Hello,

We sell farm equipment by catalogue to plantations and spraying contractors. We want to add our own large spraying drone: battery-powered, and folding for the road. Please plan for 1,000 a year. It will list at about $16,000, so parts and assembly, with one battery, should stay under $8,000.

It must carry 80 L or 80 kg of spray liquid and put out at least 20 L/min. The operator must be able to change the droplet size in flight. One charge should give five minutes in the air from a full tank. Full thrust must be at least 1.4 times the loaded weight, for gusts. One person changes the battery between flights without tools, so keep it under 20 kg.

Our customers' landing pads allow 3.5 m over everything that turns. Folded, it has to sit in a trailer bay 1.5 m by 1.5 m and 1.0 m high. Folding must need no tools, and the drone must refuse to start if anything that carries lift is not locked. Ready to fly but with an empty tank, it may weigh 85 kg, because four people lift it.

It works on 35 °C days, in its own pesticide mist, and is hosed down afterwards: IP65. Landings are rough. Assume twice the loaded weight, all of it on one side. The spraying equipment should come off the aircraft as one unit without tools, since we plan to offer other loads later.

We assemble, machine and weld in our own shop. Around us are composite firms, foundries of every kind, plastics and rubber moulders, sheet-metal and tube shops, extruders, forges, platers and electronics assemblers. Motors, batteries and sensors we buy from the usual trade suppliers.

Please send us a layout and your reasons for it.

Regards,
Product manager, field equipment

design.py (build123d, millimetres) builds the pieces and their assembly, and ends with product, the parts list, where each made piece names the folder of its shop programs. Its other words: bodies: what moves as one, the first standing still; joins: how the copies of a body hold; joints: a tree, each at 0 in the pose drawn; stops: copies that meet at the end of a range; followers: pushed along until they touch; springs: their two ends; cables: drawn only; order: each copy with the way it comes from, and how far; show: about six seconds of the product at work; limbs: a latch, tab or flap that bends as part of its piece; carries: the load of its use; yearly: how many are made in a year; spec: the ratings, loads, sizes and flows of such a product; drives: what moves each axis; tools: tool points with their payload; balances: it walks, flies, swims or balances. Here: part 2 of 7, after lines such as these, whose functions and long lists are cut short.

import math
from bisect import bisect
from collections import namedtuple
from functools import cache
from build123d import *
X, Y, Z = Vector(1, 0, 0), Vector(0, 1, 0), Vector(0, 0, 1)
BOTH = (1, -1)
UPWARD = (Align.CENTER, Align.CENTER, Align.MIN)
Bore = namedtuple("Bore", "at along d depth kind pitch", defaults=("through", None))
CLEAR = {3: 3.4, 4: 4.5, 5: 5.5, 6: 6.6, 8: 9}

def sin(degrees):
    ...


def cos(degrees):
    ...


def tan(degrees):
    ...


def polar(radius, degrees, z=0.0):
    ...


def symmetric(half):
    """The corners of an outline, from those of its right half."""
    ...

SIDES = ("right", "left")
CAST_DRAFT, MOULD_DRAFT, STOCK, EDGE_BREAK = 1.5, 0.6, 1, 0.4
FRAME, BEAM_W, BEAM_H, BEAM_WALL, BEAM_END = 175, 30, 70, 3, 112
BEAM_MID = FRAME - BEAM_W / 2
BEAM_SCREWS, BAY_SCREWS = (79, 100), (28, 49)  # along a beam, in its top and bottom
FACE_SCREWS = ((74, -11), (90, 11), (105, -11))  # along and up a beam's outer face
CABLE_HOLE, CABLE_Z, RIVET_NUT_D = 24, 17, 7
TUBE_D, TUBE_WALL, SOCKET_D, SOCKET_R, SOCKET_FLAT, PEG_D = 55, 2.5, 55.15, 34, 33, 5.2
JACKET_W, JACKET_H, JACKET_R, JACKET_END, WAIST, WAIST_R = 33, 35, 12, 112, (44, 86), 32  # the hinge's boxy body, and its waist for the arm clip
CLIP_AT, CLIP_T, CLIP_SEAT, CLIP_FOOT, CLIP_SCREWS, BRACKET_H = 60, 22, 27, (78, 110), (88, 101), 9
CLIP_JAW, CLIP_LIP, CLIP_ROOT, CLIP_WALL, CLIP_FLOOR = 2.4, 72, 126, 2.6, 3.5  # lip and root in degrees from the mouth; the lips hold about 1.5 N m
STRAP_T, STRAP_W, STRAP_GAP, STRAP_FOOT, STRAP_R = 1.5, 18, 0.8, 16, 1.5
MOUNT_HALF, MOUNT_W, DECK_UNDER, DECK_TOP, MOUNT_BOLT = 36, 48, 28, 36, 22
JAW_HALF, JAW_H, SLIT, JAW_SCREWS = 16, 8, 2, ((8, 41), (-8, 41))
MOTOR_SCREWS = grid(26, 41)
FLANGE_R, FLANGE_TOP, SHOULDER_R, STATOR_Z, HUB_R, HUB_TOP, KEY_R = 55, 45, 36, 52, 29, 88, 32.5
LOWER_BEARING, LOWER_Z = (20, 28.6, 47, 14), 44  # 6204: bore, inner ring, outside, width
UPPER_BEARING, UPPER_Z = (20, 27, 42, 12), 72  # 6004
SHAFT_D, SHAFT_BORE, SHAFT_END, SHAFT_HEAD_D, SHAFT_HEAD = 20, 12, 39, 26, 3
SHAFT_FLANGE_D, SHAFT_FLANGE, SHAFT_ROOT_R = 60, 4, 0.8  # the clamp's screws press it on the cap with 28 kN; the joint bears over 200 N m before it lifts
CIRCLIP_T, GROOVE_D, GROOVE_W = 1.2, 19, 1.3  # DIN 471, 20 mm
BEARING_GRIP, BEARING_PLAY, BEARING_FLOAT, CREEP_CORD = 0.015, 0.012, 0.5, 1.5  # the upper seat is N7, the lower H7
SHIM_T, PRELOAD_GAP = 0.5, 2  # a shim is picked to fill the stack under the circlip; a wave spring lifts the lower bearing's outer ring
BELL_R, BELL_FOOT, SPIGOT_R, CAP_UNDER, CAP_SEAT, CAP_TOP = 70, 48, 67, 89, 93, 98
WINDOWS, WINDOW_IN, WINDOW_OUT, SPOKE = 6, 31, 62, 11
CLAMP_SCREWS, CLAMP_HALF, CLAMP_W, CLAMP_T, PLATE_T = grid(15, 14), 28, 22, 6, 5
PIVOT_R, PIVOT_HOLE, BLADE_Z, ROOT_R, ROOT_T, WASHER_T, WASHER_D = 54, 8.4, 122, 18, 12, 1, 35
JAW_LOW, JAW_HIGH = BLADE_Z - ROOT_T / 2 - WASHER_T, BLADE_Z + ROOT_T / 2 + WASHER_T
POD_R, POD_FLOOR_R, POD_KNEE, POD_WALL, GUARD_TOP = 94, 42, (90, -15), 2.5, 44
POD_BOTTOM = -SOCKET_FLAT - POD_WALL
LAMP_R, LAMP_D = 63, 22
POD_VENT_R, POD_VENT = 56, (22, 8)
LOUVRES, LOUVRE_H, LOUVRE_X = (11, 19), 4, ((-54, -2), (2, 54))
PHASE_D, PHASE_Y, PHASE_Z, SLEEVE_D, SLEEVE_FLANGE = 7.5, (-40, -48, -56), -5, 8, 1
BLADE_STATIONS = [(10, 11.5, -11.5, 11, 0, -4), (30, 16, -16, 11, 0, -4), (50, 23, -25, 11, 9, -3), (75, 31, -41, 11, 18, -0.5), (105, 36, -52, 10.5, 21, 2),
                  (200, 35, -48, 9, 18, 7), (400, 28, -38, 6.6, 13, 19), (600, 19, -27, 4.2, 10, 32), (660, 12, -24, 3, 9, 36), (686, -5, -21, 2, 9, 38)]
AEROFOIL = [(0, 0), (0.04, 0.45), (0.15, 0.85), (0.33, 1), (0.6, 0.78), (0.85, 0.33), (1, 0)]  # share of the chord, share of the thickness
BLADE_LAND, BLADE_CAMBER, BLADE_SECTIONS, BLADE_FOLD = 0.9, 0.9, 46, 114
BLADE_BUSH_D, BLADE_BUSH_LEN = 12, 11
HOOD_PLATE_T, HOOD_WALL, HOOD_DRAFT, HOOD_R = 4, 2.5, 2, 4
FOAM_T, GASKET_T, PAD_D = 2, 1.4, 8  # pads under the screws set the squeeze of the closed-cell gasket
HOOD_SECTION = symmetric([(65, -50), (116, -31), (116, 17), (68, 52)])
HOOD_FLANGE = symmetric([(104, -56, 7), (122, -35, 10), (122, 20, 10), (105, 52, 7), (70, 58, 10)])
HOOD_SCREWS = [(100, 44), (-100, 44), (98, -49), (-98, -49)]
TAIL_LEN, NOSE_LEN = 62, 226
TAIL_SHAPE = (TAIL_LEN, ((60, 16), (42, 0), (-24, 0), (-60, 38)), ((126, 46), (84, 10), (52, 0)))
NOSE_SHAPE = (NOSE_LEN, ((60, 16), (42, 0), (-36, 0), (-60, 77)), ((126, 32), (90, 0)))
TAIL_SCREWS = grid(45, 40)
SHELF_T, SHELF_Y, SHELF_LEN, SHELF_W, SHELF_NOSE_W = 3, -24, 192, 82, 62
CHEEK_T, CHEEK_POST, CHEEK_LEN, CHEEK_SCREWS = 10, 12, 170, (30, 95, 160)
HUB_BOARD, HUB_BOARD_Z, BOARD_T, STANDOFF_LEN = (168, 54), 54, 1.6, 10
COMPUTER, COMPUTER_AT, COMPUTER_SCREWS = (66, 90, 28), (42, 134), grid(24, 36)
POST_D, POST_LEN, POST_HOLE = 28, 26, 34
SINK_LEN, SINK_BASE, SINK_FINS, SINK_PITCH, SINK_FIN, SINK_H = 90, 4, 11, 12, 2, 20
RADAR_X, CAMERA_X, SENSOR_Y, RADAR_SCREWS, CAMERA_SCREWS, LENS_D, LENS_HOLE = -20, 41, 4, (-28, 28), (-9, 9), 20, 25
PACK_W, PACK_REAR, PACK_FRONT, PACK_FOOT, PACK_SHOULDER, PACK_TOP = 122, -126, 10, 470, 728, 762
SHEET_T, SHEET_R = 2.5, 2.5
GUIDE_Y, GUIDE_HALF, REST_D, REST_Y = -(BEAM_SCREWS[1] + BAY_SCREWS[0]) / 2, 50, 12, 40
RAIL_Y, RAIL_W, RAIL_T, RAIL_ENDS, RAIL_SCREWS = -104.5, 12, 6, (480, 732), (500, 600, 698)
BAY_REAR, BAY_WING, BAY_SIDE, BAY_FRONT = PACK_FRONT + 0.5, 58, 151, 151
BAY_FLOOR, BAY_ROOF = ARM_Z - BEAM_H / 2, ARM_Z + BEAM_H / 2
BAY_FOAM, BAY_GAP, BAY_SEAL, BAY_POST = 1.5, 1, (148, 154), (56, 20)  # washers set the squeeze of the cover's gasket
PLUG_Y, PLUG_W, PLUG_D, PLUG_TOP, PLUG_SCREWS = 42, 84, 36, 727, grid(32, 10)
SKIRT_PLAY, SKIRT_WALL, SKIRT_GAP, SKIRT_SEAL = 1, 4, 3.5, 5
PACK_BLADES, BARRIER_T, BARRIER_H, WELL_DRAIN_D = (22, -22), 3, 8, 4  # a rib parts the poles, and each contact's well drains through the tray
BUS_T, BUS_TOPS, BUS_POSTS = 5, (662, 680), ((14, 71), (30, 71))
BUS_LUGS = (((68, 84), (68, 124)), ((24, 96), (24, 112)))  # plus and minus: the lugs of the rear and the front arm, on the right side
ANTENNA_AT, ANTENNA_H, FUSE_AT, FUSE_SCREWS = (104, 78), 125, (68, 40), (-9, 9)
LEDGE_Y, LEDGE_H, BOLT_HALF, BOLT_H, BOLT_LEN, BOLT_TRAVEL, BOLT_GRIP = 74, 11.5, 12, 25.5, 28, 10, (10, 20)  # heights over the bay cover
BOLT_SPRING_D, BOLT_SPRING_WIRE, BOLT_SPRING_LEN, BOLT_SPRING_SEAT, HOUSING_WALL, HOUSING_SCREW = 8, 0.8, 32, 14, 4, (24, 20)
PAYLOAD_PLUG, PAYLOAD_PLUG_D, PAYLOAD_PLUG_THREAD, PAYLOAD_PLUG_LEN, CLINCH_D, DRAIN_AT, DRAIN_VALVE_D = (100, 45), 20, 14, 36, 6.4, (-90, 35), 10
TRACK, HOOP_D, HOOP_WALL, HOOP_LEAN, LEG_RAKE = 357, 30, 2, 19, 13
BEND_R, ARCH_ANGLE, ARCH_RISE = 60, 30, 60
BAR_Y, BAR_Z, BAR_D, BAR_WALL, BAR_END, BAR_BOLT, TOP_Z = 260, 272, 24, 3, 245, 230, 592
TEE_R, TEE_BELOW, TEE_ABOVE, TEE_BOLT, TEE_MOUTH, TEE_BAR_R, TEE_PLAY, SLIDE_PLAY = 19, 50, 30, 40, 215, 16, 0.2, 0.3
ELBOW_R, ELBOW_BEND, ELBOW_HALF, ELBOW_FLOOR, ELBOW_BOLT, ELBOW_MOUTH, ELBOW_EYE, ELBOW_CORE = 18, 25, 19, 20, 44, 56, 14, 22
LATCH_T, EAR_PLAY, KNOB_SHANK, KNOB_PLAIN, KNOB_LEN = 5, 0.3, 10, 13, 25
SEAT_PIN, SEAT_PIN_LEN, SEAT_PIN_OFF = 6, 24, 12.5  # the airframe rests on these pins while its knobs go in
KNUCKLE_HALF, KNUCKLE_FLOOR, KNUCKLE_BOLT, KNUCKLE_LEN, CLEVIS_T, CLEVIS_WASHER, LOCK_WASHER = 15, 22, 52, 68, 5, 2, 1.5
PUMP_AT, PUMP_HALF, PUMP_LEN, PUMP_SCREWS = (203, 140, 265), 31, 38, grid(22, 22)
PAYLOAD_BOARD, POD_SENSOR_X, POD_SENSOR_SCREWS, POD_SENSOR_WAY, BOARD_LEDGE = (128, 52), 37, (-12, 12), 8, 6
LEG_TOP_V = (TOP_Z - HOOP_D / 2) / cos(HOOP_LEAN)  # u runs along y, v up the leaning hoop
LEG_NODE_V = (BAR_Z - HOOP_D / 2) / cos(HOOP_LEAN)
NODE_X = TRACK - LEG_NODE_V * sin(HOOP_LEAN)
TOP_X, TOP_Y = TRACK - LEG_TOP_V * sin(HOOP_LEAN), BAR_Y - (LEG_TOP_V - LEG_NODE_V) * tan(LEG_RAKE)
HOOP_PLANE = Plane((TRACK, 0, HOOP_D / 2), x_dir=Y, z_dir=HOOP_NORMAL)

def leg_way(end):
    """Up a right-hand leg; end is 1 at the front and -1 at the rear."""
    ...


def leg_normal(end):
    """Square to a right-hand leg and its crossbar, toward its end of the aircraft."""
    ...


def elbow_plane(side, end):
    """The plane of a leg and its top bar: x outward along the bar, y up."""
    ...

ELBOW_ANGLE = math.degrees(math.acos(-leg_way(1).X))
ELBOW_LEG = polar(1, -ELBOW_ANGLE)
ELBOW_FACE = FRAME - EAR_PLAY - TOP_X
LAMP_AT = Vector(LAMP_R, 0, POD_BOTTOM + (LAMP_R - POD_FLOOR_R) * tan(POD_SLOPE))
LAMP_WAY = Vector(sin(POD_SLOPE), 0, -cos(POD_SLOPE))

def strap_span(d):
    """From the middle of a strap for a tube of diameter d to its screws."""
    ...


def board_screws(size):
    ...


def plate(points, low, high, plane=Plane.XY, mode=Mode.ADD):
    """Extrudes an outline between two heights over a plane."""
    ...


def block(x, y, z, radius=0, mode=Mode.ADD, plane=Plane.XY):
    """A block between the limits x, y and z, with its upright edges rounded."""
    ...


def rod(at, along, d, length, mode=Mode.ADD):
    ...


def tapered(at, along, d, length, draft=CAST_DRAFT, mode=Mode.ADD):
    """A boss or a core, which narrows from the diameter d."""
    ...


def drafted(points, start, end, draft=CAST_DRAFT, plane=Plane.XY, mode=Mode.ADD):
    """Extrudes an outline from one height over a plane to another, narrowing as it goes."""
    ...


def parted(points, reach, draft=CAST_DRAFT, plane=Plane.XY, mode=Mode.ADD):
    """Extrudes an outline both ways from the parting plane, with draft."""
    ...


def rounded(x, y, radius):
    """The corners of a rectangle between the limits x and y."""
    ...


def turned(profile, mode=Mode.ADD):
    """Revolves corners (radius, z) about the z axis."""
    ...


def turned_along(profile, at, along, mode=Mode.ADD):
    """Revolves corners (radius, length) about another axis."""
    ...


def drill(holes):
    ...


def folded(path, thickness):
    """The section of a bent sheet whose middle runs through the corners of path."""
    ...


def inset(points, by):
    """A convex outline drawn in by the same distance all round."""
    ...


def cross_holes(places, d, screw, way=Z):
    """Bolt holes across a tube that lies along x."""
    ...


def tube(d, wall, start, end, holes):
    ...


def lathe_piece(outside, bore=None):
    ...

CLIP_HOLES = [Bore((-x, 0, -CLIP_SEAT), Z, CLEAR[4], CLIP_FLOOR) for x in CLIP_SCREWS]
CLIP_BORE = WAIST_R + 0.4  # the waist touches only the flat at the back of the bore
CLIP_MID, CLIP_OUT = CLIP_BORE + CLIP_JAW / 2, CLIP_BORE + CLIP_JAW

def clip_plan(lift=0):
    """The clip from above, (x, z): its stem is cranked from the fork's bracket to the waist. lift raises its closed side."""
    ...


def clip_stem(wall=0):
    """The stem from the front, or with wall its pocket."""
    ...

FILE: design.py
@cache
def clip_pocket():
    with BuildPart() as pocket:
        drafted(clip_stem(CLIP_WALL), CLIP_T / 2, -CLIP_SEAT, MOULD_DRAFT)
        tapered((0, 0, -CLIP_SEAT), Z, 2 * CLIP_OUT + 0.4, CLIP_T / 2 + CLIP_SEAT, MOULD_DRAFT, Mode.SUBTRACT)
        fillet(pocket.edges(Select.NEW).filter_by(lambda edge: edge.bounding_box().size.Z > CLIP_T and edge.center().Y ** 2 > 1), CLIP_WALL / 2)
        plate([*clip_plan(CLIP_FLOOR)[:4], (WAIST_R, CLIP_T), (-CLIP_FOOT[1] - 1, CLIP_T)], -50, 50, Plane.XZ, Mode.INTERSECT)
        fillet(pocket.edges(Select.NEW).filter_by(lambda edge: edge.bounding_box().max.Z < 0), CLIP_WALL / 2 - 0.1)
    return pocket.part


@cache
def make_arm_clip():
    """Stops the folded arm, and its two prongs snap over the hinge's waist, whose axis is its z axis."""
    top, depth, draft = CLIP_T / 2, CLIP_T / 2 + CLIP_SEAT, MOULD_DRAFT
    with BuildPart() as clip:
        tapered((0, 0, top), -Z, 2 * (CLIP_OUT + top * tan(draft)), depth, draft)
        plate([(0, 0), tuple(polar(60, CLIP_LIP))[:2], (60, 0), tuple(polar(60, -CLIP_LIP))[:2]], -CLIP_SEAT, top, mode=Mode.SUBTRACT)
        drafted(clip_stem(), top, -CLIP_SEAT, draft)
        tapered((0, 0, -CLIP_SEAT), Z, 2 * (CLIP_BORE + depth * tan(draft)), depth, draft, Mode.SUBTRACT)
        drafted(rounded((-CLIP_MID, -WAIST_R), (-8, 8), 0.5), top, -top, draft)
        for s in BOTH:
            tapered(polar(CLIP_MID + 0.5, s * CLIP_LIP, top), -Z, CLIP_JAW + 1.6, CLIP_T, draft)
        plate(clip_plan(), -50, 50, Plane.XZ, Mode.INTERSECT)
        add(clip_pocket(), mode=Mode.SUBTRACT)
        drill(CLIP_HOLES)
    return clip.part


def strap_path(d):
    """The middle of a strap round a tube at the origin; its feet lie toward +y."""
    side, foot, radius = (d + STRAP_T) / 2, d / 2 - STRAP_GAP - STRAP_T / 2, STRAP_R + STRAP_T / 2
    return [(-side - STRAP_FOOT, foot), (-side, foot, radius), (-side, -side, side), (side, -side, side), (side, foot, radius), (side + STRAP_FOOT, foot)]


def strap(d):
    with BuildPart() as band:
        plate(folded(strap_path(d), STRAP_T), -STRAP_W / 2, STRAP_W / 2)
        drill([Bore((s * strap_span(d), d / 2, 0), -Y, CLEAR[4], 4) for s in BOTH])
    return band.part


@cache
def make_controller_strap():
    return strap(TUBE_D)


@cache
def make_bar_strap():
    return strap(BAR_D)


# ---------------------------------------------------------------- motors and rotors

MOUNT_HOLES = [Bore((-MOUNT_HALF, 0, 0), X, TUBE_D, 2 * MOUNT_HALF, "socket"),
               *[Bore((x, y, DECK_UNDER), Z, CLEAR[6], DECK_TOP - DECK_UNDER) for x, y in MOTOR_SCREWS],
               *[Bore((s * MOUNT_BOLT, 0, -SOCKET_FLAT), Z, CLEAR[5], SOCKET_FLAT - TUBE_D / 2 + 1) for s in BOTH],
               *[Bore((s * MOUNT_BOLT, 0, DECK_TOP), -Z, 5, DECK_TOP - TUBE_D / 2 + 1, "tap through") for s in BOTH],
               *[Bore((x, y, -JAW_H), Z, CLEAR[5], JAW_H - SLIT / 2, "blind") for x, y in JAW_SCREWS],
               *[Bore((x, y, SLIT / 2), Z, 5, JAW_H - SLIT / 2 + STOCK / 2, "tap through") for x, y in JAW_SCREWS]]


MOUNT_DRAFT, MOTOR_SEAT_D, JAW_SEAT_D = 1, 12, 10


@cache
def mount_casting():
    """It is parted across the arm."""
    grow = MOUNT_HALF * tan(MOUNT_DRAFT)
    with BuildPart() as mount:
        for way in (X, -X):
            tapered(Vector(), way, 2 * (SOCKET_R + grow), MOUNT_HALF, MOUNT_DRAFT)
        under = DECK_UNDER - grow - STOCK / 4
        parted(symmetric([(SOCKET_R - 4, 10), (SOCKET_R - 11, under, 4), (MOUNT_W + grow, under, 2), (MOUNT_W + grow, DECK_TOP + STOCK / 2 + grow, 2)]), MOUNT_HALF,
               MOUNT_DRAFT, Plane.YZ)
        parted(rounded((SOCKET_R - 6, MOUNT_W + 1), (-JAW_H - STOCK / 2, JAW_H + STOCK / 2), 3), JAW_HALF, MOUNT_DRAFT, Plane.YZ)
        for s in BOTH:
            tapered(X * (s * MOUNT_HALF), X * -s, TUBE_D - STOCK, MOUNT_HALF, MOUNT_DRAFT, Mode.SUBTRACT)
    return mount.part


@cache
def make_motor_mount():
    """A slit clamp on the arm's end, under the motor's deck."""
    with BuildPart() as mount:
        add(mount_casting())
        for z in ((DECK_TOP, 50), (-50, -SOCKET_FLAT)):
            block((-MOUNT_HALF, MOUNT_HALF), (-60, 60), z, mode=Mode.SUBTRACT)
        for x, y in MOTOR_SCREWS:
            rod((x, y, DECK_UNDER), -Z, MOTOR_SEAT_D, 3, Mode.SUBTRACT)
        for x, y in JAW_SCREWS:
            rod((x, y, -JAW_H), -Z, JAW_SEAT_D, 3, Mode.SUBTRACT)
        block((-MOUNT_HALF, MOUNT_HALF), (0, 60), (-SLIT / 2, SLIT / 2), mode=Mode.SUBTRACT)
        drill(MOUNT_HOLES)
    return mount.part


LOWER_TOP, UPPER_TOP = LOWER_Z + LOWER_BEARING[3], UPPER_Z + UPPER_BEARING[3]
# The bearings have C3 play. The upper one locates the rotor: its outer ring goes into the warmed hub with retaining compound, up to the shoulder that takes
# the thrust. The lower outer ring slides in a greased seat, so that its spring loads both bearings the way the thrust does; an O-ring keeps it from creeping.
LOWER_R, UPPER_R = (LOWER_BEARING[2] + BEARING_PLAY) / 2, (UPPER_BEARING[2] - BEARING_GRIP) / 2
GROOVE_TOP, SPRING_SEAT, FLOAT_TOP, CLAMP_FOOT = LOWER_Z - SHIM_T, LOWER_Z - PRELOAD_GAP, LOWER_TOP + BEARING_FLOAT, CAP_TOP + SHAFT_FLANGE
CREEP_Z = (LOWER_Z + LOWER_TOP) / 2
CREEP_GROOVE = (LOWER_BEARING[2] / 2 + CREEP_CORD - 0.25, CREEP_Z - 1, CREEP_Z + 1)  # radius of its floor, and its two sides
CARRIER = [(FLANGE_R - 0.5, DECK_TOP), (FLANGE_R, DECK_TOP + 0.5), (FLANGE_R, FLANGE_TOP), (SHOULDER_R, FLANGE_TOP), (SHOULDER_R, STATOR_Z),
           (HUB_R - 0.03, STATOR_Z), (HUB_R - 0.03, HUB_TOP - 1), (HUB_R - 1, HUB_TOP)]
CARRIER_BORE = [(LOWER_R + 0.6, DECK_TOP), (LOWER_R, DECK_TOP + 0.6), (LOWER_R, FLOAT_TOP), (UPPER_R + 0.5, FLOAT_TOP), (UPPER_R + 0.5, UPPER_Z - 1),
                (UPPER_R, UPPER_Z), (UPPER_R, UPPER_TOP), (18, UPPER_TOP), (18, HUB_TOP)]
CARRIER_HOLES = [*[Bore((x, y, FLANGE_TOP), -Z, 6, FLANGE_TOP - DECK_TOP, "tap through") for x, y in MOTOR_SCREWS],
                 Bore((KEY_R, 0, STATOR_Z), -Z, 3, STATOR_Z - DECK_TOP, "ream")]
BEARING_COVER = [(LOWER_R - 0.5, DECK_TOP), (LOWER_R - 0.05, DECK_TOP + 0.5), (LOWER_R - 0.05, SPRING_SEAT - 0.3), (LOWER_R - 0.35, SPRING_SEAT)]
BEARING_COVER_BORE = [(0, DECK_TOP), (0, DECK_TOP + 2), (19, DECK_TOP + 2), (19, SPRING_SEAT)]
SPACER, SPACER_BORE = [(12.5, LOWER_TOP), (12.5, UPPER_Z)], [(10.1, LOWER_TOP), (10.1, UPPER_Z)]
SHAFT_R = SHAFT_D / 2 + 0.005  # k5, for the bearings
MOTOR_SHAFT = [(SHAFT_R - 0.6, SHAFT_END), (SHAFT_R, SHAFT_END + 0.6), (SHAFT_R, GROOVE_TOP - GROOVE_W), (GROOVE_D / 2, GROOVE_TOP - GROOVE_W),
               (GROOVE_D / 2, GROOVE_TOP), (SHAFT_R, GROOVE_TOP),
               (SHAFT_R, CAP_TOP - 3), (SHAFT_R - 0.3, CAP_TOP - 2.3), (SHAFT_R - 0.3, CAP_TOP, SHAFT_ROOT_R), (SHAFT_FLANGE_D / 2, CAP_TOP),
               (SHAFT_FLANGE_D / 2, CLAMP_FOOT), (SHAFT_HEAD_D / 2 + 0.4, CLAMP_FOOT), (SHAFT_HEAD_D / 2, CLAMP_FOOT + 0.4),
               (SHAFT_HEAD_D / 2, CLAMP_FOOT + SHAFT_HEAD - 0.5), (SHAFT_HEAD_D / 2 - 0.5, CLAMP_FOOT + SHAFT_HEAD)]
MOTOR_SHAFT_BORE = [(SHAFT_BORE / 2, SHAFT_END), (SHAFT_BORE / 2, CLAMP_FOOT + SHAFT_HEAD)]
SHAFT_HOLES = [Bore((x, y, CLAMP_FOOT), -Z, CLEAR[6], SHAFT_FLANGE) for x, y in CLAMP_SCREWS]
ROTOR_CAP = [(13, UPPER_TOP), (13, CAP_UNDER), (SPIGOT_R - 0.6, CAP_UNDER), (SPIGOT_R - 0.03, CAP_UNDER + 0.6), (SPIGOT_R - 0.03, CAP_SEAT), (BELL_R, CAP_SEAT),
             (BELL_R, CAP_TOP - 3), (BELL_R - 3, CAP_TOP)]
ROTOR_CAP_BORE = [(SHAFT_R - 0.02, UPPER_TOP), (SHAFT_R - 0.02, CAP_TOP - 0.6), (SHAFT_R + 0.6, CAP_TOP)]
ROTOR_CAP_HOLES = [Bore((x, y, CAP_TOP), -Z, 6, CAP_TOP - CAP_UNDER, "tap through") for x, y in CLAMP_SCREWS]


@cache
def make_stator_carrier():
    with BuildPart() as carrier:
        lathe_piece(CARRIER, CARRIER_BORE)
        floor, low, high = CREEP_GROOVE
        rod((0, 0, low), Z, 2 * floor, high - low, Mode.SUBTRACT)
        drill(CARRIER_HOLES)
    return carrier.part


@cache
def make_bearing_cover():
    with BuildPart() as cover:
        lathe_piece(BEARING_COVER, BEARING_COVER_BORE)
    return cover.part


@cache
def make_bearing_spacer():
    with BuildPart() as spacer:
        lathe_piece(SPACER, SPACER_BORE)
    return spacer.part


@cache
def make_motor_shaft():
    """Its flange is clamped between the cap and the blade clamp, and takes the rotor's moment; the press fit under it only centres the cap."""
    with BuildPart() as shaft:
        lathe_piece(MOTOR_SHAFT, MOTOR_SHAFT_BORE)
        drill(SHAFT_HOLES)
    return shaft.part


@cache
def make_rotor_cap():
    """Carries the magnet ring. Its windows draw air through the stator, and two of them clear the blade bolts."""
    with BuildPart() as cap:
        lathe_piece(ROTOR_CAP, ROTOR_CAP_BORE)
        with BuildSketch(Plane.XY.offset(CAP_UNDER)) as windows:
            Circle(WINDOW_OUT)
            Circle(WINDOW_IN, mode=Mode.SUBTRACT)
            with PolarLocations(BELL_R / 2, WINDOWS, start_angle=180 / WINDOWS):
                Rectangle(BELL_R, SPOKE, mode=Mode.SUBTRACT)
            fillet(windows.vertices(), 5.5)
        extrude(amount=CAP_TOP - CAP_UNDER, mode=Mode.SUBTRACT)
        drill(ROTOR_CAP_HOLES)
    return cap.part


CLAMP_OUTLINE = symmetric([(CLAMP_HALF + 8, -CLAMP_W, 30), (PIVOT_R + ROOT_R, -ROOT_R + 2, 15), (PIVOT_R + ROOT_R, ROOT_R - 2, 15),
                           (CLAMP_HALF + 8, CLAMP_W, 30)])
CLAMP_HOLES = [*[Bore((x, y, JAW_HIGH), -Z, CLEAR[6], JAW_HIGH - CLAMP_FOOT) for x, y in CLAMP_SCREWS],
               *[Bore((s * PIVOT_R, 0, JAW_LOW), -Z, PIVOT_HOLE, CLAMP_T) for s in BOTH]]
CLAMP_PILOT = Bore((0, 0, CLAMP_FOOT), Z, SHAFT_HEAD_D + 0.1, SHAFT_HEAD + 1, "socket")  # on the shaft's head
PLATE_HOLES = [Bore((s * PIVOT_R, 0, PLATE_T), -Z, PIVOT_HOLE, PLATE_T) for s in BOTH]


@cache
def make_blade_clamp():
    with BuildPart() as clamp:
        plate(CLAMP_OUTLINE, JAW_LOW - CLAMP_T, JAW_LOW)
        block((-CLAMP_HALF, CLAMP_HALF), (-CLAMP_W, CLAMP_W), (CLAMP_FOOT, JAW_HIGH), 6)
        rod((0, 0, CLAMP_FOOT), Z, 20, JAW_HIGH - CLAMP_FOOT - 2, Mode.SUBTRACT)
        drill([CLAMP_PILOT, *CLAMP_HOLES])
    return clamp.part


@cache
def make_clamp_plate():
    with BuildPart() as top:
        plate(CLAMP_OUTLINE, 0, PLATE_T)
        drill([Bore((x, y, 0), Z, CLEAR[6], PLATE_T) for x, y in CLAMP_SCREWS] + PLATE_HOLES)
    return top.part


def blade_rows():
    """Evenly spaced sections, on curves through the stations that never overshoot them."""
    spans = [s[0] for s in BLADE_STATIONS]
    rates = [[(v - u) / (b[0] - a[0]) for u, v in zip(a, b)] for a, b in zip(BLADE_STATIONS, BLADE_STATIONS[1:])]
    slopes = [rates[0], *([2 * p * q / (p + q) if p * q > 0 else 0 for p, q in zip(a, b)] for a, b in zip(rates, rates[1:])), rates[-1]]
    for i in range(BLADE_SECTIONS):
        x = spans[0] + (spans[-1] - spans[0]) * i / (BLADE_SECTIONS - 1)
        k = min(bisect(spans, x), len(spans) - 1) - 1
        h = spans[k + 1] - spans[k]
        t = (x - spans[k]) / h
        yield [(1 + 2 * t) * (1 - t) ** 2 * a + t * (1 - t) ** 2 * h * p + t * t * (3 - 2 * t) * b + t * t * (t - 1) * h * q
               for a, b, p, q in zip(BLADE_STATIONS[k], BLADE_STATIONS[k + 1], slopes[k], slopes[k + 1])]


def blade_skin(row, face, hand):
    """The upper (face 1) or lower (-1) curve of a section, from the leading edge back."""
    span, lead, trail, thick, pitch, rise = row
    share = BLADE_CAMBER if face > 0 else 1 - BLADE_CAMBER
    flat = [(lead + (trail - lead) * along, face * (BLADE_LAND / 2 + high * share * (thick - BLADE_LAND))) for along, high in AEROFOIL]
    points = [Vector(span, hand * (y * cos(pitch) - z * sin(pitch)), rise + y * sin(pitch) + z * cos(pitch)) for y, z in flat]
    return Edge.make_spline(points, parameters=[along ** 0.75 for along, _ in AEROFOIL])


def blade(hand):
    """Carbon laminate on a foam core; the eye and the neck are solid laminate."""
    with BuildPart() as wing:
        sections = []
        for row in blade_rows():
            upper, lower = blade_skin(row, 1, hand), blade_skin(row, -1, hand)
            sections.append(Face(Wire([upper, Edge.make_line(upper @ 1, lower @ 1), lower, Edge.make_line(lower @ 0, upper @ 0)])))
        loft(sections)
        turned([(BLADE_BUSH_D / 2, -ROOT_T / 2), (ROOT_R, -ROOT_T / 2), (ROOT_R, ROOT_T / 2), (BLADE_BUSH_D / 2, ROOT_T / 2)])
    return wing.part


@cache
def make_blade_ccw():
    return blade(1)


@cache
def make_blade_cw():
    return blade(-1)


POD_HOLES = [Bore(LAMP_AT + LAMP_WAY, -LAMP_WAY, LAMP_D + 0.1, 6)]
BEAD = [(POD_R - 1.9, 0), (POD_R - 1.9, 2.6), (POD_R - 1.45, 2.6), (POD_R - 1.45, 3.2), (POD_R - 2, 5)]  # the guard snaps over it


def pod_notches():
    """Ways for the arm tube and for the phase leads through the pod's wall."""
    with BuildPart() as notches:
        rod((-MOUNT_HALF - 2, 0, 0), -X, TUBE_D + 2, POD_R)
        plate([(0, 0), (PHASE_Y[-1] - 5, 0), (PHASE_Y[-1] - 4.5, PHASE_Z - 4.5, 3), (0, PHASE_Z - 4.5)], -POD_R - MOUNT_HALF, -60, Plane.YZ)
    return notches.part


def pod_rim_gap():
    """Takes the snap lip away over the notches."""
    with BuildPart() as gap:
        plate([(PHASE_Y[-1] - 5, 0), (TUBE_D / 2 + 1, 0), (TUBE_D / 2 + 1.3, 6), (PHASE_Y[-1] - 5.3, 6)], -POD_R - MOUNT_HALF, -60, Plane.YZ)
    return gap.part


@cache
def pod_moulding():
    with BuildPart() as pod:
        turned([(0, POD_BOTTOM), (POD_FLOOR_R, POD_BOTTOM, 20), (*POD_KNEE, 10), (POD_R, 0), *BEAD, (POD_R - 3.1, 5), (POD_R - 3.2, 0),
                (POD_KNEE[0] - 2.1, POD_KNEE[1] + 1.8, 7.5), (POD_FLOOR_R - 0.5, -SOCKET_FLAT, 17.5), (0, -SOCKET_FLAT)])
        add([pod_notches(), pod_rim_gap()], mode=Mode.SUBTRACT)
        with BuildSketch(Plane.XY.offset(POD_BOTTOM)):
            with PolarLocations(POD_VENT_R, 2, start_angle=90):
                SlotOverall(*POD_VENT)
        extrude(amount=20, mode=Mode.SUBTRACT)
        drill([Bore((s * MOUNT_BOLT, 0, POD_BOTTOM), Z, SLEEVE_D + 0.3, POD_WALL) for s in BOTH])
    return pod.part


@cache
def make_motor_pod():
    with BuildPart() as pod:
        add(pod_moulding())
        drill(POD_HOLES)
    return pod.part


def louvres():
    with BuildPart() as slots:
        for z in LOUVRES:
            for s in BOTH:
                with BuildSketch(Plane((0, s * 50, z), x_dir=X, z_dir=Y * s)):
                    for start, end in LOUVRE_X:
                        with Locations(((start + end) / 2, 0)):
                            SlotOverall(end - start, LOUVRE_H)
                extrude(amount=50)
    return slots.part


@cache
def make_motor_guard():
    """Shields the stator's leads, and lets the cooling air in."""
    with BuildPart() as guard:
        turned([(POD_R, 0), (POD_R - 0.6, 15, 30), (POD_R - 8, GUARD_TOP - 1, 6), (BELL_R + 3, GUARD_TOP), (BELL_R + 3.1, GUARD_TOP - POD_WALL),
                (POD_R - 10, GUARD_TOP - 3.3, 3.5), (POD_R - 3.1, 14.6, 27),
                (POD_R - 2.9, 5.2), *[(r + 0.08, z + 0.2 * (z > 4) - 0.05 * (2 < z < 3)) for r, z in reversed(BEAD)]])
        rod((-MOUNT_HALF - 2, 0, 0), -X, TUBE_D + 2, POD_R, Mode.SUBTRACT)
        add(louvres(), mode=Mode.SUBTRACT)
    return guard.part


# ---------------------------------------------------------------- hoods and power bay


@cache
def hood_body(length, chin, cheek, wall=0.0):
    """A hood's faceted outside with its edges rounded, or with wall its room."""
    side = [(-60, -40), (60, -40), *[(y, length - back) for y, back in chin]]
    plan = symmetric([(126, -20), *[(x, length - back) for x, back in cheek]])
    with BuildPart() as body:
        extrude(inset(HOOD_SECTION, HOOD_R - GASKET_T * tan(HOOD_DRAFT)), length, dir=Z, taper=HOOD_DRAFT)
        extrude(Plane.YZ * inset(side, HOOD_R), 130, both=True, mode=Mode.INTERSECT)
        extrude(Plane.XZ * inset(plan, HOOD_R), 70, both=True, mode=Mode.INTERSECT)
        offset(amount=HOOD_R - wall, kind=Kind.ARC)
        split(bisect_by=Plane.XY.offset(GASKET_T))
    return body.part


def overrun(hole):
    """A hole that stands out of both faces of its wall."""
    return hole._replace(at=Vector(hole.at) - hole.along * 0.5, depth=hole.depth + 1)


def hood(shape, windows=()):
    with BuildPart() as shell:
        plate(HOOD_FLANGE, GASKET_T, GASKET_T + HOOD_WALL)
        add(hood_body(*shape))
        fillet(shell.faces().filter_by(Plane.XY).sort_by(Axis.Z)[1].inner_wires()[0].edges(), HOOD_WALL / 2)
        add(hood_body(*shape, HOOD_WALL), mode=Mode.SUBTRACT)
        with Locations(*HOOD_SCREWS):
            Cone(PAD_D / 2 - 0.1, PAD_D / 2, GASKET_T, align=UPWARD)
        drill([*[Bore((x, y, 0), Z, CLEAR[4], GASKET_T + HOOD_WALL) for x, y in HOOD_SCREWS], *map(overrun, windows)])
    return shell.part


@cache
def make_tail_hood():
    return hood(TAIL_SHAPE)


LENS_WAY = Bore((CAMERA_X, SENSOR_Y, NOSE_LEN), -Z, LENS_HOLE, HOOD_WALL)
POST_WAYS = [Bore((s * COMPUTER_AT[0], HOOD_SECTION[0][1] + (COMPUTER_AT[1] - GASKET_T) * tan(HOOD_DRAFT), COMPUTER_AT[1]),
                  Vector(0, cos(HOOD_DRAFT), -sin(HOOD_DRAFT)), POST_HOLE, HOOD_WALL) for s in BOTH]


@cache
def make_nose_hood():
    return hood(NOSE_SHAPE, [LENS_WAY, *POST_WAYS])


@cache
def make_hood_gasket():
    with BuildPart() as gasket:
        extrude(inset(HOOD_FLANGE, 1), FOAM_T, dir=Z)
        extrude(inset(HOOD_SECTION, HOOD_WALL), FOAM_T, dir=Z, mode=Mode.SUBTRACT)
        drill([Bore((x, y, 0), Z, PAD_D + 0.6, FOAM_T) for x, y in HOOD_SCREWS])
    return gasket.part


PLATE_SCREWS = [(s * u, z) for u, z in FACE_SCREWS[:2] for s in BOTH]
HOOD_PLATE_HOLES = [Bore((x, y, 0), -Z, 4, HOOD_PLATE_T, "tap through") for x, y in HOOD_SCREWS]


def hood_plate(extra):
    with BuildPart() as back:
        plate(HOOD_FLANGE, -HOOD_PLATE_T, 0)
        drill([Bore((0, CABLE_Z, 0), -Z, CABLE_HOLE, HOOD_PLATE_T), *[Bore((x, y, 0), -Z, CLEAR[5], HOOD_PLATE_T) for x, y in PLATE_SCREWS], *HOOD_PLATE_HOLES,
               *[Bore((x, y, 0), -Z, CLEAR[4], HOOD_PLATE_T) for x, y in extra]])
    return back.part


@cache
def make_nose_plate():
    return hood_plate([])


@cache
def make_tail_plate():
    return hood_plate(TAIL_SCREWS)


SHELF_R = 1.5 * SHELF_T
SHELF_PATH = [(CABLE_Z + 17, SHELF_T / 2), (SHELF_Y + SHELF_T / 2, SHELF_T / 2, SHELF_R), (SHELF_Y + SHELF_T / 2, SHELF_LEN - SHELF_T / 2, SHELF_R),
              (22, SHELF_LEN - SHELF_T / 2)]
SHELF_STANDOFFS = [(x, HUB_BOARD_Z + z) for x, z in board_screws(HUB_BOARD)]
SHELF_SCREWS = [(s * COMPUTER_AT[0] + x, COMPUTER_AT[1] + z) for s in BOTH for x, z in COMPUTER_SCREWS]
SENSOR_SCREWS = [(RADAR_X + x, SENSOR_Y + 11) for x in RADAR_SCREWS] + [(CAMERA_X + x, SENSOR_Y + 11) for x in CAMERA_SCREWS]
STANDOFF_D, SHELF_TOP = 4.2, SHELF_Y + SHELF_T
CHEEK_X, CHEEK_Y = FACE_SCREWS[1]
SHELF_HOLES = [Bore((x, y, 0), Z, CLEAR[5], SHELF_T) for x, y in PLATE_SCREWS[:2]]


@cache
def make_nose_shelf():
    """Carries the avionics."""
    with BuildPart() as shelf:
        plate(folded(SHELF_PATH, SHELF_T), -SHELF_W, SHELF_W, Plane.YZ)
        block((-CHEEK_X - CHEEK_T / 2, CHEEK_X + CHEEK_T / 2), (SHELF_Y, SHELF_TOP), (16, CHEEK_LEN))
        for s in BOTH:
            block(sorted((s * SHELF_NOSE_W, s * SHELF_W)), (-30, 30), (SHELF_LEN - 16, SHELF_LEN), mode=Mode.SUBTRACT)
        drill([Bore((0, CABLE_Z, 0), Z, CABLE_HOLE, SHELF_T), *SHELF_HOLES,
               *[Bore((x, SHELF_Y, z), Y, STANDOFF_D, SHELF_T) for x, z in SHELF_STANDOFFS],
               *[Bore((x, SHELF_Y, z), Y, CLEAR[4], SHELF_T) for x, z in SHELF_SCREWS + [(s * CHEEK_X, z) for s in BOTH for z in CHEEK_SCREWS]],
               *[Bore((s * COMPUTER_AT[0], SHELF_Y, COMPUTER_AT[1]), Y, CLEAR[5], SHELF_T) for s in BOTH],
               *[Bore((x, y, SHELF_LEN), -Z, CLEAR[4], SHELF_T) for x, y in SENSOR_SCREWS],
               *[Bore((x, SENSOR_Y + 4, SHELF_LEN), -Z, 8, SHELF_T) for x in (RADAR_X, CAMERA_X)]])
    return shelf.part


CHEEK_HOLES = [Bore((0, CHEEK_Y, CHEEK_POST), -Z, CLEAR[5], CHEEK_POST), *[Bore((0, SHELF_TOP, z), Y, 4, 8, "tap") for z in CHEEK_SCREWS]]


@cache
def make_shelf_cheek():
    """Braces an edge of the shelf against the front beam, so that it rings well above the blades' beat."""
    top, waist = CHEEK_Y + 9, CHEEK_Y - 10
    with BuildPart() as cheek:
        plate([(SHELF_TOP, 0), (top, 0), (top, CHEEK_POST, 2), (waist, CHEEK_POST, 4.5), (waist, 50, 20), (SHELF_TOP + 11, CHEEK_LEN, 3), (SHELF_TOP, CHEEK_LEN)],
              -CHEEK_T / 2, CHEEK_T / 2, Plane.YZ)
        drill(CHEEK_HOLES)
    return cheek.part


HEAT_POST, HEAT_POST_BORE = [(POST_D / 2, 0), (POST_D / 2, POST_LEN - 1), (POST_D / 2 - 1, POST_LEN)], [(CLEAR[5] / 2, 0), (CLEAR[5] / 2, POST_LEN)]


@cache
def make_heat_post():
    """Its screw draws sink, post, shelf and computer together, with thermal paste on each face."""
    with BuildPart() as post:
        lathe_piece(HEAT_POST, HEAT_POST_BORE)
    return post.part


def sink_section():
    """The corners (y, z) of the finned profile; its back is z = 0."""
    flanks = [(k - (SINK_FINS - 1) / 2) * SINK_PITCH + s * SINK_FIN / 2 for k in range(SINK_FINS) for s in (-1, 1)]
    levels = (SINK_BASE, SINK_BASE + SINK_H)
    comb = [(y, z, 0.5) for k, y in enumerate(flanks) for z in levels[::BOTH[k % 2]]]
    return [(flanks[0], 0, 0.5), *comb[1:-1], (flanks[-1], 0, 0.5)]


SINK_HOLES = [Bore((0, s * COMPUTER_AT[0], 0), Z, CLEAR[5], SINK_BASE) for s in BOTH]


@cache
def make_heat_sink():
    """Hangs under the nose, with its fins along the flight; it keeps both computers under 65 C on a day of 35 C."""
    with BuildPart() as sink:
        plate(sink_section(), -SINK_LEN / 2, SINK_LEN / 2, Plane.YZ)
        drill(SINK_HOLES)
    return sink.part


# Sockets on the two boards, (x, y) from each board's middle
HUB_PLUGS = {name: (x, -13) for name, x in (("vision computer", -57), ("rear right", -44), ("front right", -34), ("supply", -11), ("battery data", 2), ("radar", 12),
                                            ("tail", 22), ("front left", 32), ("rear left", 42), ("flight controller", 55), ("payload", 71))}
# The payload board hangs face down, so that the aircraft's right is its -x.
PAYLOAD_PLUGS = {"supply": (-14, -17), "CAN": (-26, -11), "level sensor": (14, 21.5), "terrain radar": (25, -4), "multispectral camera": (25, 4),
                 **{f"{name} {side}": (-s * x, y) for side, s in zip(SIDES, BOTH)
                    for name, x, y in (("pump", 56.5, 11.5), ("inner atomizer", 56.5, 0), ("outer atomizer", 56.5, -11.5), ("flow meter", 42, 21.5),
                                       ("load cells", 42, -21.5))}}
HUB_BOARD_HOLES = [Bore((x, y, 0), Z, 3.2, BOARD_T) for x, y in board_screws(HUB_BOARD)]
PAYLOAD_BOARD_HOLES = [Bore((x, y, 0), Z, 3.2, BOARD_T) for x, y in board_screws(PAYLOAD_BOARD)]

def circuit_board(size, holes):
    with BuildPart() as board:
        Box(*size, BOARD_T, align=UPWARD)
        drill(holes)
    return board.part


@cache
def make_hub_board():
    return circuit_board(HUB_BOARD, HUB_BOARD_HOLES)


@cache
def make_payload_board():
    return circuit_board(PAYLOAD_BOARD, PAYLOAD_BOARD_HOLES)


SHEET_MID_R = SHEET_R + SHEET_T / 2
GUIDE_X = PACK_W + 0.5 + SHEET_T / 2
GUIDE_PATH = [(FRAME - 4, BAY_ROOF + SHEET_T / 2), (GUIDE_X, BAY_ROOF + SHEET_T / 2, SHEET_MID_R), (GUIDE_X, PACK_FOOT - REST_D - 3)]
REST_Z, REST_HALF = PACK_FOOT - REST_D / 2, GUIDE_X - SHEET_T / 2
REST_HOLES = [Bore((s * REST_HALF, 0, 0), X * -s, 5, 12, "tap") for s in BOTH]
GUIDE_SCREWS = [-u for u in (*BEAM_SCREWS, *BAY_SCREWS)]


@cache
def make_battery_guide():
    """Guides the pack and carries its rests; the room between it and the side beam is the duct of the rear arm's leads."""
    with BuildPart() as guide:
        plate(folded(GUIDE_PATH, SHEET_T), -GUIDE_HALF, GUIDE_HALF, Plane.XZ)
        plate([(y, z, 12) for y, z in ((-30, PACK_FOOT + 30), (30, PACK_FOOT + 30), (30, BAY_FLOOR - 20), (-30, BAY_FLOOR - 20))], PACK_W, PACK_W + 5, Plane.YZ,
              Mode.SUBTRACT)
        drill([*[Bore((BEAM_MID, y - GUIDE_Y, BAY_ROOF), Z, CLEAR[5], SHEET_T) for y in GUIDE_SCREWS],
               *[Bore((REST_HALF, s * REST_Y, REST_Z), X, CLEAR[5], SHEET_T) for s in BOTH],
               *[Bore((REST_HALF, s * (RAIL_Y - GUIDE_Y), z), X, CLEAR[4], SHEET_T) for s in BOTH for z in RAIL_SCREWS]])
    return guide.part


@cache
def make_battery_rest():
    """Carries the pack, and ties the two guides together."""
    with BuildPart() as rest:
        rod((-REST_HALF, 0, 0), X, REST_D, 2 * REST_HALF)
        drill(REST_HOLES)
    return rest.part


RAIL_HOLES = [Bore((0, z, RAIL_T), -Z, 4, RAIL_T, "tap through") for z in RAIL_SCREWS]


@cache
def make_battery_rail():
    """Runs in a groove of the pack; y is up. It stands behind the pack's middle, and so refuses a pack that is turned round."""
    foot, top = RAIL_ENDS
    with BuildPart() as rail:
        plate(symmetric([(RAIL_W / 2, foot, 1), (RAIL_W / 2, top - 12, 10), (2, top, 1.5)]), 0, RAIL_T)
        drill(RAIL_HOLES)
    return rail.part


BAY_OUTLINE = symmetric([(FRAME - 4, BAY_REAR + 8, 3), (FRAME - 4, BAY_WING, 5), (BAY_SIDE, BAY_WING + 12), (BAY_SIDE, BAY_FRONT, 8)])
BAY_FIXINGS = [(s * x, y) for s in BOTH for x, y in (*[(BEAM_MID, u) for u in BAY_SCREWS], BAY_POST)]
COVER_FIXINGS = [(s * x, y) for s in BOTH for x, y in ((BEAM_MID, BEAM_SCREWS[1]), (BEAM_SCREWS[0], BEAM_MID))]  # beam screws that hold the cover too
TRAY_PATH = [(BAY_REAR + SHEET_T / 2, BAY_ROOF), (BAY_REAR + SHEET_T / 2, BAY_FLOOR - SHEET_T / 2, SHEET_MID_R), (BAY_FRONT, BAY_FLOOR - SHEET_T / 2)]
BAY_DRAINS = [DRAIN_AT, *[(x, PLUG_Y) for x in PACK_BLADES]]
TRAY_HOLES = [Bore((x, y, BAY_FLOOR - SHEET_T), Z, CLEAR[5], SHEET_T) for x, y in BAY_FIXINGS]


@cache
def make_bay_tray():
    """Floor and rear wall of the power bay, bedded in sealant on the frame."""
    with BuildPart() as tray:
        plate(folded(TRAY_PATH, SHEET_T), -PACK_W, PACK_W, Plane.YZ)
        plate(BAY_OUTLINE, BAY_FLOOR - SHEET_T, BAY_FLOOR)
        drill([*TRAY_HOLES, *[Bore((x, PLUG_Y + y, BAY_FLOOR), -Z, CLEAR[4], SHEET_T) for x, y in PLUG_SCREWS],
               *[Bore((FUSE_AT[0], FUSE_AT[1] + y, BAY_FLOOR), -Z, CLEAR[4], SHEET_T) for y in FUSE_SCREWS],
               Bore((*PAYLOAD_PLUG, BAY_FLOOR), -Z, PAYLOAD_PLUG_D + 0.3, SHEET_T), *[Bore((*at, BAY_FLOOR), -Z, DRAIN_VALVE_D, SHEET_T) for at in BAY_DRAINS]])
    return tray.part


BOLT_Y = LEDGE_Y + 1  # the battery latch and its housing are drawn from here, on the cover
BOLT_AXIS = BOLT_H / 2


@cache
def make_bay_cover():
    """Closes the power bay, and carries the antennas and the battery latch."""
    edge, corner = FRAME - 4, BEAM_END + 16
    with BuildPart() as cover:
        plate(symmetric([(edge, BAY_REAR, 3), (edge, corner, 8), (corner, edge, 8)]), 0, SHEET_T)
        chamfer(cover.faces().sort_by(Axis.Z)[-1].edges(), EDGE_BREAK)
        block((-PLUG_W / 2 - 0.5, PLUG_W / 2 + 0.5), (PLUG_Y - PLUG_D / 2 - 0.5, PLUG_Y + PLUG_D / 2 + 0.5), (0, SHEET_T), 4, Mode.SUBTRACT)
        drill([*[Bore((x, y, 0), Z, CLEAR[5], SHEET_T) for x, y in BAY_FIXINGS + COVER_FIXINGS],
               *[Bore((s * x, y, 0), Z, 11, SHEET_T) for s in BOTH for x, y in ((BEAM_MID, BEAM_SCREWS[0]), (BEAM_SCREWS[1], BEAM_MID))],
               *[Bore((s * HOUSING_SCREW[0], BOLT_Y + HOUSING_SCREW[1], 0), Z, CLINCH_D, SHEET_T) for s in BOTH],
               *[Bore((s * ANTENNA_AT[0], ANTENNA_AT[1], 0), Z, 12.3, SHEET_T) for s in BOTH]])
    return cover.part


@cache
def make_bay_gasket():
    """Lies on the beams, the root blocks and the tray's wall, so that the cover comes off without cutting a seal."""
    with BuildPart() as gasket:
        for half, rear, radius, mode in ((BAY_SEAL[1], BAY_REAR, 28, Mode.ADD), (BAY_SEAL[0], BAY_REAR + 4, 22, Mode.SUBTRACT)):
            plate(symmetric([(half, rear, 2), (half, half, radius)]), 0, BAY_FOAM, mode=mode)
    return gasket.part


@cache
def make_battery_latch():
    """A sprung bolt: the ledge of the pack's nose pushes its bevel aside, and it snaps back over the ledge. It is cored from both sides."""
    nose, under, top, wall, (near, far) = 1 - BOLT_TRAVEL, LEDGE_H + 0.4, BOLT_H + HOUSING_WALL + 13, 2.8, BOLT_GRIP
    seat_r, floor = BOLT_SPRING_D / 2 + 0.4, BOLT_LEN - BOLT_SPRING_SEAT
    body = [(wall, wall, 1), (BOLT_LEN - wall, wall, 1), (BOLT_LEN - wall, BOLT_H - wall, 1), (wall - 0.5, BOLT_H - wall, 1),
            (nose + 5, under + wall, 0.8), (wall, under + wall)]
    with BuildPart() as bolt:
        parted([(0, 0), (BOLT_LEN, 0), (BOLT_LEN, BOLT_H), (1, BOLT_H), (nose, under + 1.5), (nose, under), (0, under)], BOLT_HALF, MOULD_DRAFT, Plane.YZ)
        parted(rounded(BOLT_GRIP, (BOLT_H - wall, top), 1.5), BOLT_HALF - 4, MOULD_DRAFT, Plane.YZ)
        for s in BOTH:
            for pocket in (body, rounded((near + wall, far - wall), (BOLT_H, top - wall), 1)):
                drafted(pocket, s * BOLT_HALF, s * wall / 2, MOULD_DRAFT, Plane.YZ, Mode.SUBTRACT)
        turned_along([(0, floor - wall - 0.5), (seat_r + 2, floor - wall, 2), (seat_r + 2, BOLT_LEN - 1), (0, BOLT_LEN - 1)], Z * BOLT_AXIS, Y)
        rod((0, BOLT_LEN, BOLT_AXIS), -Y, 2 * seat_r, BOLT_SPRING_SEAT, Mode.SUBTRACT)
    return bolt.part


BOLT_SPRING_END = BOLT_LEN - BOLT_SPRING_SEAT + BOLT_SPRING_LEN


HOUSING_ROOF, HOUSING_FRONT, HOUSING_LEAN = BOLT_H + SLIDE_PLAY, 2, 4
HOUSING_HALF = BOLT_HALF + SLIDE_PLAY + HOUSING_ROOF * tan(MOULD_DRAFT)  # of its channel, at the foot


@cache
def make_latch_housing():
    """Guides the battery latch on the cover; the ends of its slot are the latch's stops."""
    half, roof, wall, back, seat_r = HOUSING_HALF, HOUSING_ROOF, HOUSING_WALL, BOLT_SPRING_END - 2, BOLT_SPRING_D / 2 + 0.4
    (x, y), (near, far) = HOUSING_SCREW, BOLT_GRIP
    with BuildPart() as housing:
        drafted(symmetric([(half + wall, 1), (half + wall, back + wall, wall + 2)]), 0, roof + wall, MOULD_DRAFT)
        drafted(rounded((-x - 7, x + 7), (y - 12, y + 14), 5), 0, wall, MOULD_DRAFT)
        drafted(rounded((-half, half), (-5, back), 2), 0, roof, MOULD_DRAFT, mode=Mode.SUBTRACT)
        drafted(rounded((3.5 - BOLT_HALF, BOLT_HALF - 3.5), (near - 0.05, far + BOLT_TRAVEL + 0.05), 0.5), roof + wall, roof, MOULD_DRAFT, mode=Mode.SUBTRACT)
        drafted(rounded((-seat_r - 0.2, seat_r + 0.2), (back - 3, BOLT_SPRING_END + 0.1), 0.5), 0, BOLT_AXIS + seat_r, MOULD_DRAFT, mode=Mode.SUBTRACT)
        plate([(0, 0), (HOUSING_FRONT, 0), (HOUSING_FRONT + (roof + wall) * tan(HOUSING_LEAN), roof + wall), (0, roof + wall)], -2 * half, 2 * half, Plane.YZ, Mode.SUBTRACT)
        drill([Bore((s * x, y, 0), Z, CLEAR[5], wall) for s in BOTH])
    return housing.part


@cache
def make_button_spring():
    with BuildPart() as spring:
        rod((0, 0, 0), Z, BOLT_SPRING_D, BOLT_SPRING_LEN)
        rod((0, 0, 0), Z, BOLT_SPRING_D - 2 * BOLT_SPRING_WIRE, BOLT_SPRING_LEN, Mode.SUBTRACT)
    return spring.part


def round_socket(margin, low, high, mode=Mode.ADD):
    """The battery socket's outline, wider all round by a margin."""
    block((-PLUG_W / 2 - margin, PLUG_W / 2 + margin), (PLUG_Y - PLUG_D / 2 - margin, PLUG_Y + PLUG_D / 2 + margin), (low, high), 4 + margin, mode)


@cache
def make_socket_seal():
    """Closed-cell foam: it hugs the battery socket where that comes through the bay cover, and the pack's skirt seats on it."""
    with BuildPart() as seal:
        round_socket(SKIRT_PLAY + SKIRT_WALL + 2, 0, SKIRT_SEAL)
        round_socket(-0.3, 0, SKIRT_SEAL, Mode.SUBTRACT)
    return seal.part


BUS_HOLES, RETURN_HOLES = ([Bore((s * x, y, 0), -Z, 5, BUS_T, "tap through") for s in BOTH for x, y in lugs] for lugs in BUS_LUGS)


@cache
def make_bus_bar():
    """The plus bar. Its lugs lie outside the return bar, open to a key from above and 10 mm or more from all minus metal."""
    (x, rear), (_, front) = BUS_LUGS[0]
    out, near, far, neck = x + 9, rear - 8, front + 8, x - 14
    with BuildPart() as bar:
        plate([(6, 63, 3), (38, 63, 3), (38, near, 2), (out, near, 3), (out, far, 3), (neck, far, 3), (neck, front - 8, 4), (-neck, front - 8, 4), (-neck, far, 3),
               (-out, far, 3), (-out, near, 3), (-neck, near, 3), (-neck, rear + 6, 4), (6, rear + 6, 4)], -BUS_T, 0)
        drill([Bore((x, y, 0), -Z, CLEAR[6], BUS_T) for x, y in BUS_POSTS] + BUS_HOLES)
    return bar.part


@cache
def make_return_bar():
    """The minus bar."""
    (x, rear), (_, front) = BUS_LUGS[1]
    with BuildPart() as bar:
        plate([(-38, 63, 3), (-6, 63, 3), (-6, rear - 8, 4), (x + 9, rear - 8, 3), (x + 9, front + 8, 3), (-x - 9, front + 8, 3), (-x - 9, rear - 8, 4),
               (-38, rear - 14, 4)], -BUS_T, 0)
        drill([Bore((-x, y, 0), -Z, CLEAR[6], BUS_T) for x, y in BUS_POSTS] + RETURN_HOLES)
    return bar.part


# ---------------------------------------------------------------- landing gear

FOOT_U = BAR_Y + (LEG_NODE_V - BEND_R) * tan(LEG_RAKE) - BEND_R / cos(LEG_RAKE)
FOOT_TURN = 90 + LEG_RAKE + ARCH_ANGLE
LEG_END = Vector(TOP_Y, LEG_TOP_V) + polar(ELBOW_FLOOR, LEG_RAKE - 90)
LEG_LEN = (LEG_END.Y - BEND_R * (1 + sin(LEG_RAKE))) / cos(LEG_RAKE)
ARCH_LEN = 2 * (FOOT_U - 2 * BEND_R * sin(ARCH_ANGLE) - ARCH_RISE * cos(ARCH_ANGLE))
# From the rear leg's top: a straight, then the bend after it (positive to the left).
HOOP_RUN = [(LEG_LEN, FOOT_TURN), (ARCH_RISE, -ARCH_ANGLE), (ARCH_LEN, -ARCH_ANGLE), (ARCH_RISE, FOOT_TURN), (LEG_LEN, 0)]


def hoop_hole(at, way):
    start = HOOP_PLANE.to_local_coords(at + way * (HOOP_D / 2))
    return Bore(start, (HOOP_PLANE.to_local_coords(at) - start).normalized(), CLEAR[5], HOOP_D)


HOOP_HOLES = [hole for end in BOTH for hole in (hoop_hole(Vector(NODE_X, end * BAR_Y, BAR_Z) - leg_way(end) * TEE_BOLT, leg_normal(end)),
                                                hoop_hole(elbow_plane(1, end).origin - leg_way(end) * ELBOW_BOLT, elbow_plane(1, end).z_dir))]


@cache
def make_skid_hoop():
    at, heading = Vector(-LEG_END.X, LEG_END.Y), -90 - LEG_RAKE
    with BuildPart() as hoop:
        with BuildSketch(Plane(at, z_dir=polar(1, heading))):
            Circle(HOOP_D / 2)
            Circle(HOOP_D / 2 - HOOP_WALL, mode=Mode.SUBTRACT)
        with BuildLine():
            for straight, turn in HOOP_RUN:
                at = Line(at, at + polar(straight, heading)) @ 1
                if turn:
                    at = JernArc(at, polar(1, heading), BEND_R, turn) @ 1
                heading += turn
        sweep()
        drill(HOOP_HOLES)
    return hoop.part


CROSSBAR_HOLES = cross_holes((-BAR_BOLT, BAR_BOLT), BAR_D, 5, leg_normal(1)) + [Bore((s * PUMP_AT[0], 0, BAR_D / 2), -Z, 4.1, BAR_WALL + 1) for s in BOTH]
TOP_BAR_END = TOP_X - ELBOW_FLOOR
TOP_BAR_HOLES = cross_holes((ELBOW_BOLT - TOP_X, TOP_X - ELBOW_BOLT), HOOP_D, 5)


@cache
def make_crossbar():
    return tube(BAR_D, BAR_WALL, -BAR_END, BAR_END, CROSSBAR_HOLES)


@cache
def make_top_bar():
    return tube(HOOP_D, HOOP_WALL, -TOP_BAR_END, TOP_BAR_END, TOP_BAR_HOLES)


ELBOW_WAYS = (-X, ELBOW_LEG)
ELBOW_BOLTS, EAR_BACK = [way * ELBOW_BOLT for way in ELBOW_WAYS], -9
KNOB_SEAT = KNOB_PLAIN - LOCK_WASHER - LATCH_T + 0.5
ELBOW_HOLES = [*[Bore(way * ELBOW_MOUTH, -way, HOOP_D + TEE_PLAY, ELBOW_MOUTH - ELBOW_FLOOR, "socket") for way in ELBOW_WAYS],
               *[Bore(at + Z * ELBOW_HALF, -Z, CLEAR[5], 2 * ELBOW_HALF) for at in ELBOW_BOLTS],
               Bore((ELBOW_FACE, ELBOW_EYE, 0), -X, KNOB_SHANK + 0.1, KNOB_SEAT, "blind"),
               Bore((ELBOW_FACE - KNOB_SEAT, ELBOW_EYE, 0), -X, 8, KNOB_LEN - KNOB_PLAIN + 1, "tap"),
               *[Bore((ELBOW_FACE, ELBOW_EYE, s * SEAT_PIN_OFF), -X, SEAT_PIN, SEAT_PIN_LEN - LATCH_T, "ream") for s in BOTH]]


def sleeve(at, along, r, start, end):
    """A cast barrel, whose ends are slightly coned for draft."""
    turned_along([(0, start), (r - 5, start), (r, start + 0.3, 0.8), (r, end - 0.3, 0.8), (r - 5, end), (0, end)], at, along)


def bolt_bosses(at, along, half):
    for s in BOTH:
        tapered(at, along * s, 13, half)


def elbow_bend(d, mode=Mode.ADD):
    """The bend between the two sockets."""
    reach = ELBOW_BEND * tan(ELBOW_ANGLE / 2)
    revolve(Plane.YZ.offset(-reach) * Face(Wire.make_circle(d / 2)), Axis((-reach, -ELBOW_BEND, 0), -Z), ELBOW_ANGLE, mode=mode)
    for way in ELBOW_WAYS:
        rod(way * reach, way, d, ELBOW_FLOOR + STOCK - reach, mode)


def elbow_core(reach=0):
    """The sand core through both sockets; its prints stand out by reach."""
    with BuildPart() as core:
        elbow_bend(ELBOW_CORE)
        for way in ELBOW_WAYS:
            rod(way * (ELBOW_FLOOR + STOCK), way, HOOP_D - 1.5 * STOCK, ELBOW_MOUTH - ELBOW_FLOOR - STOCK + reach)
    return core.part
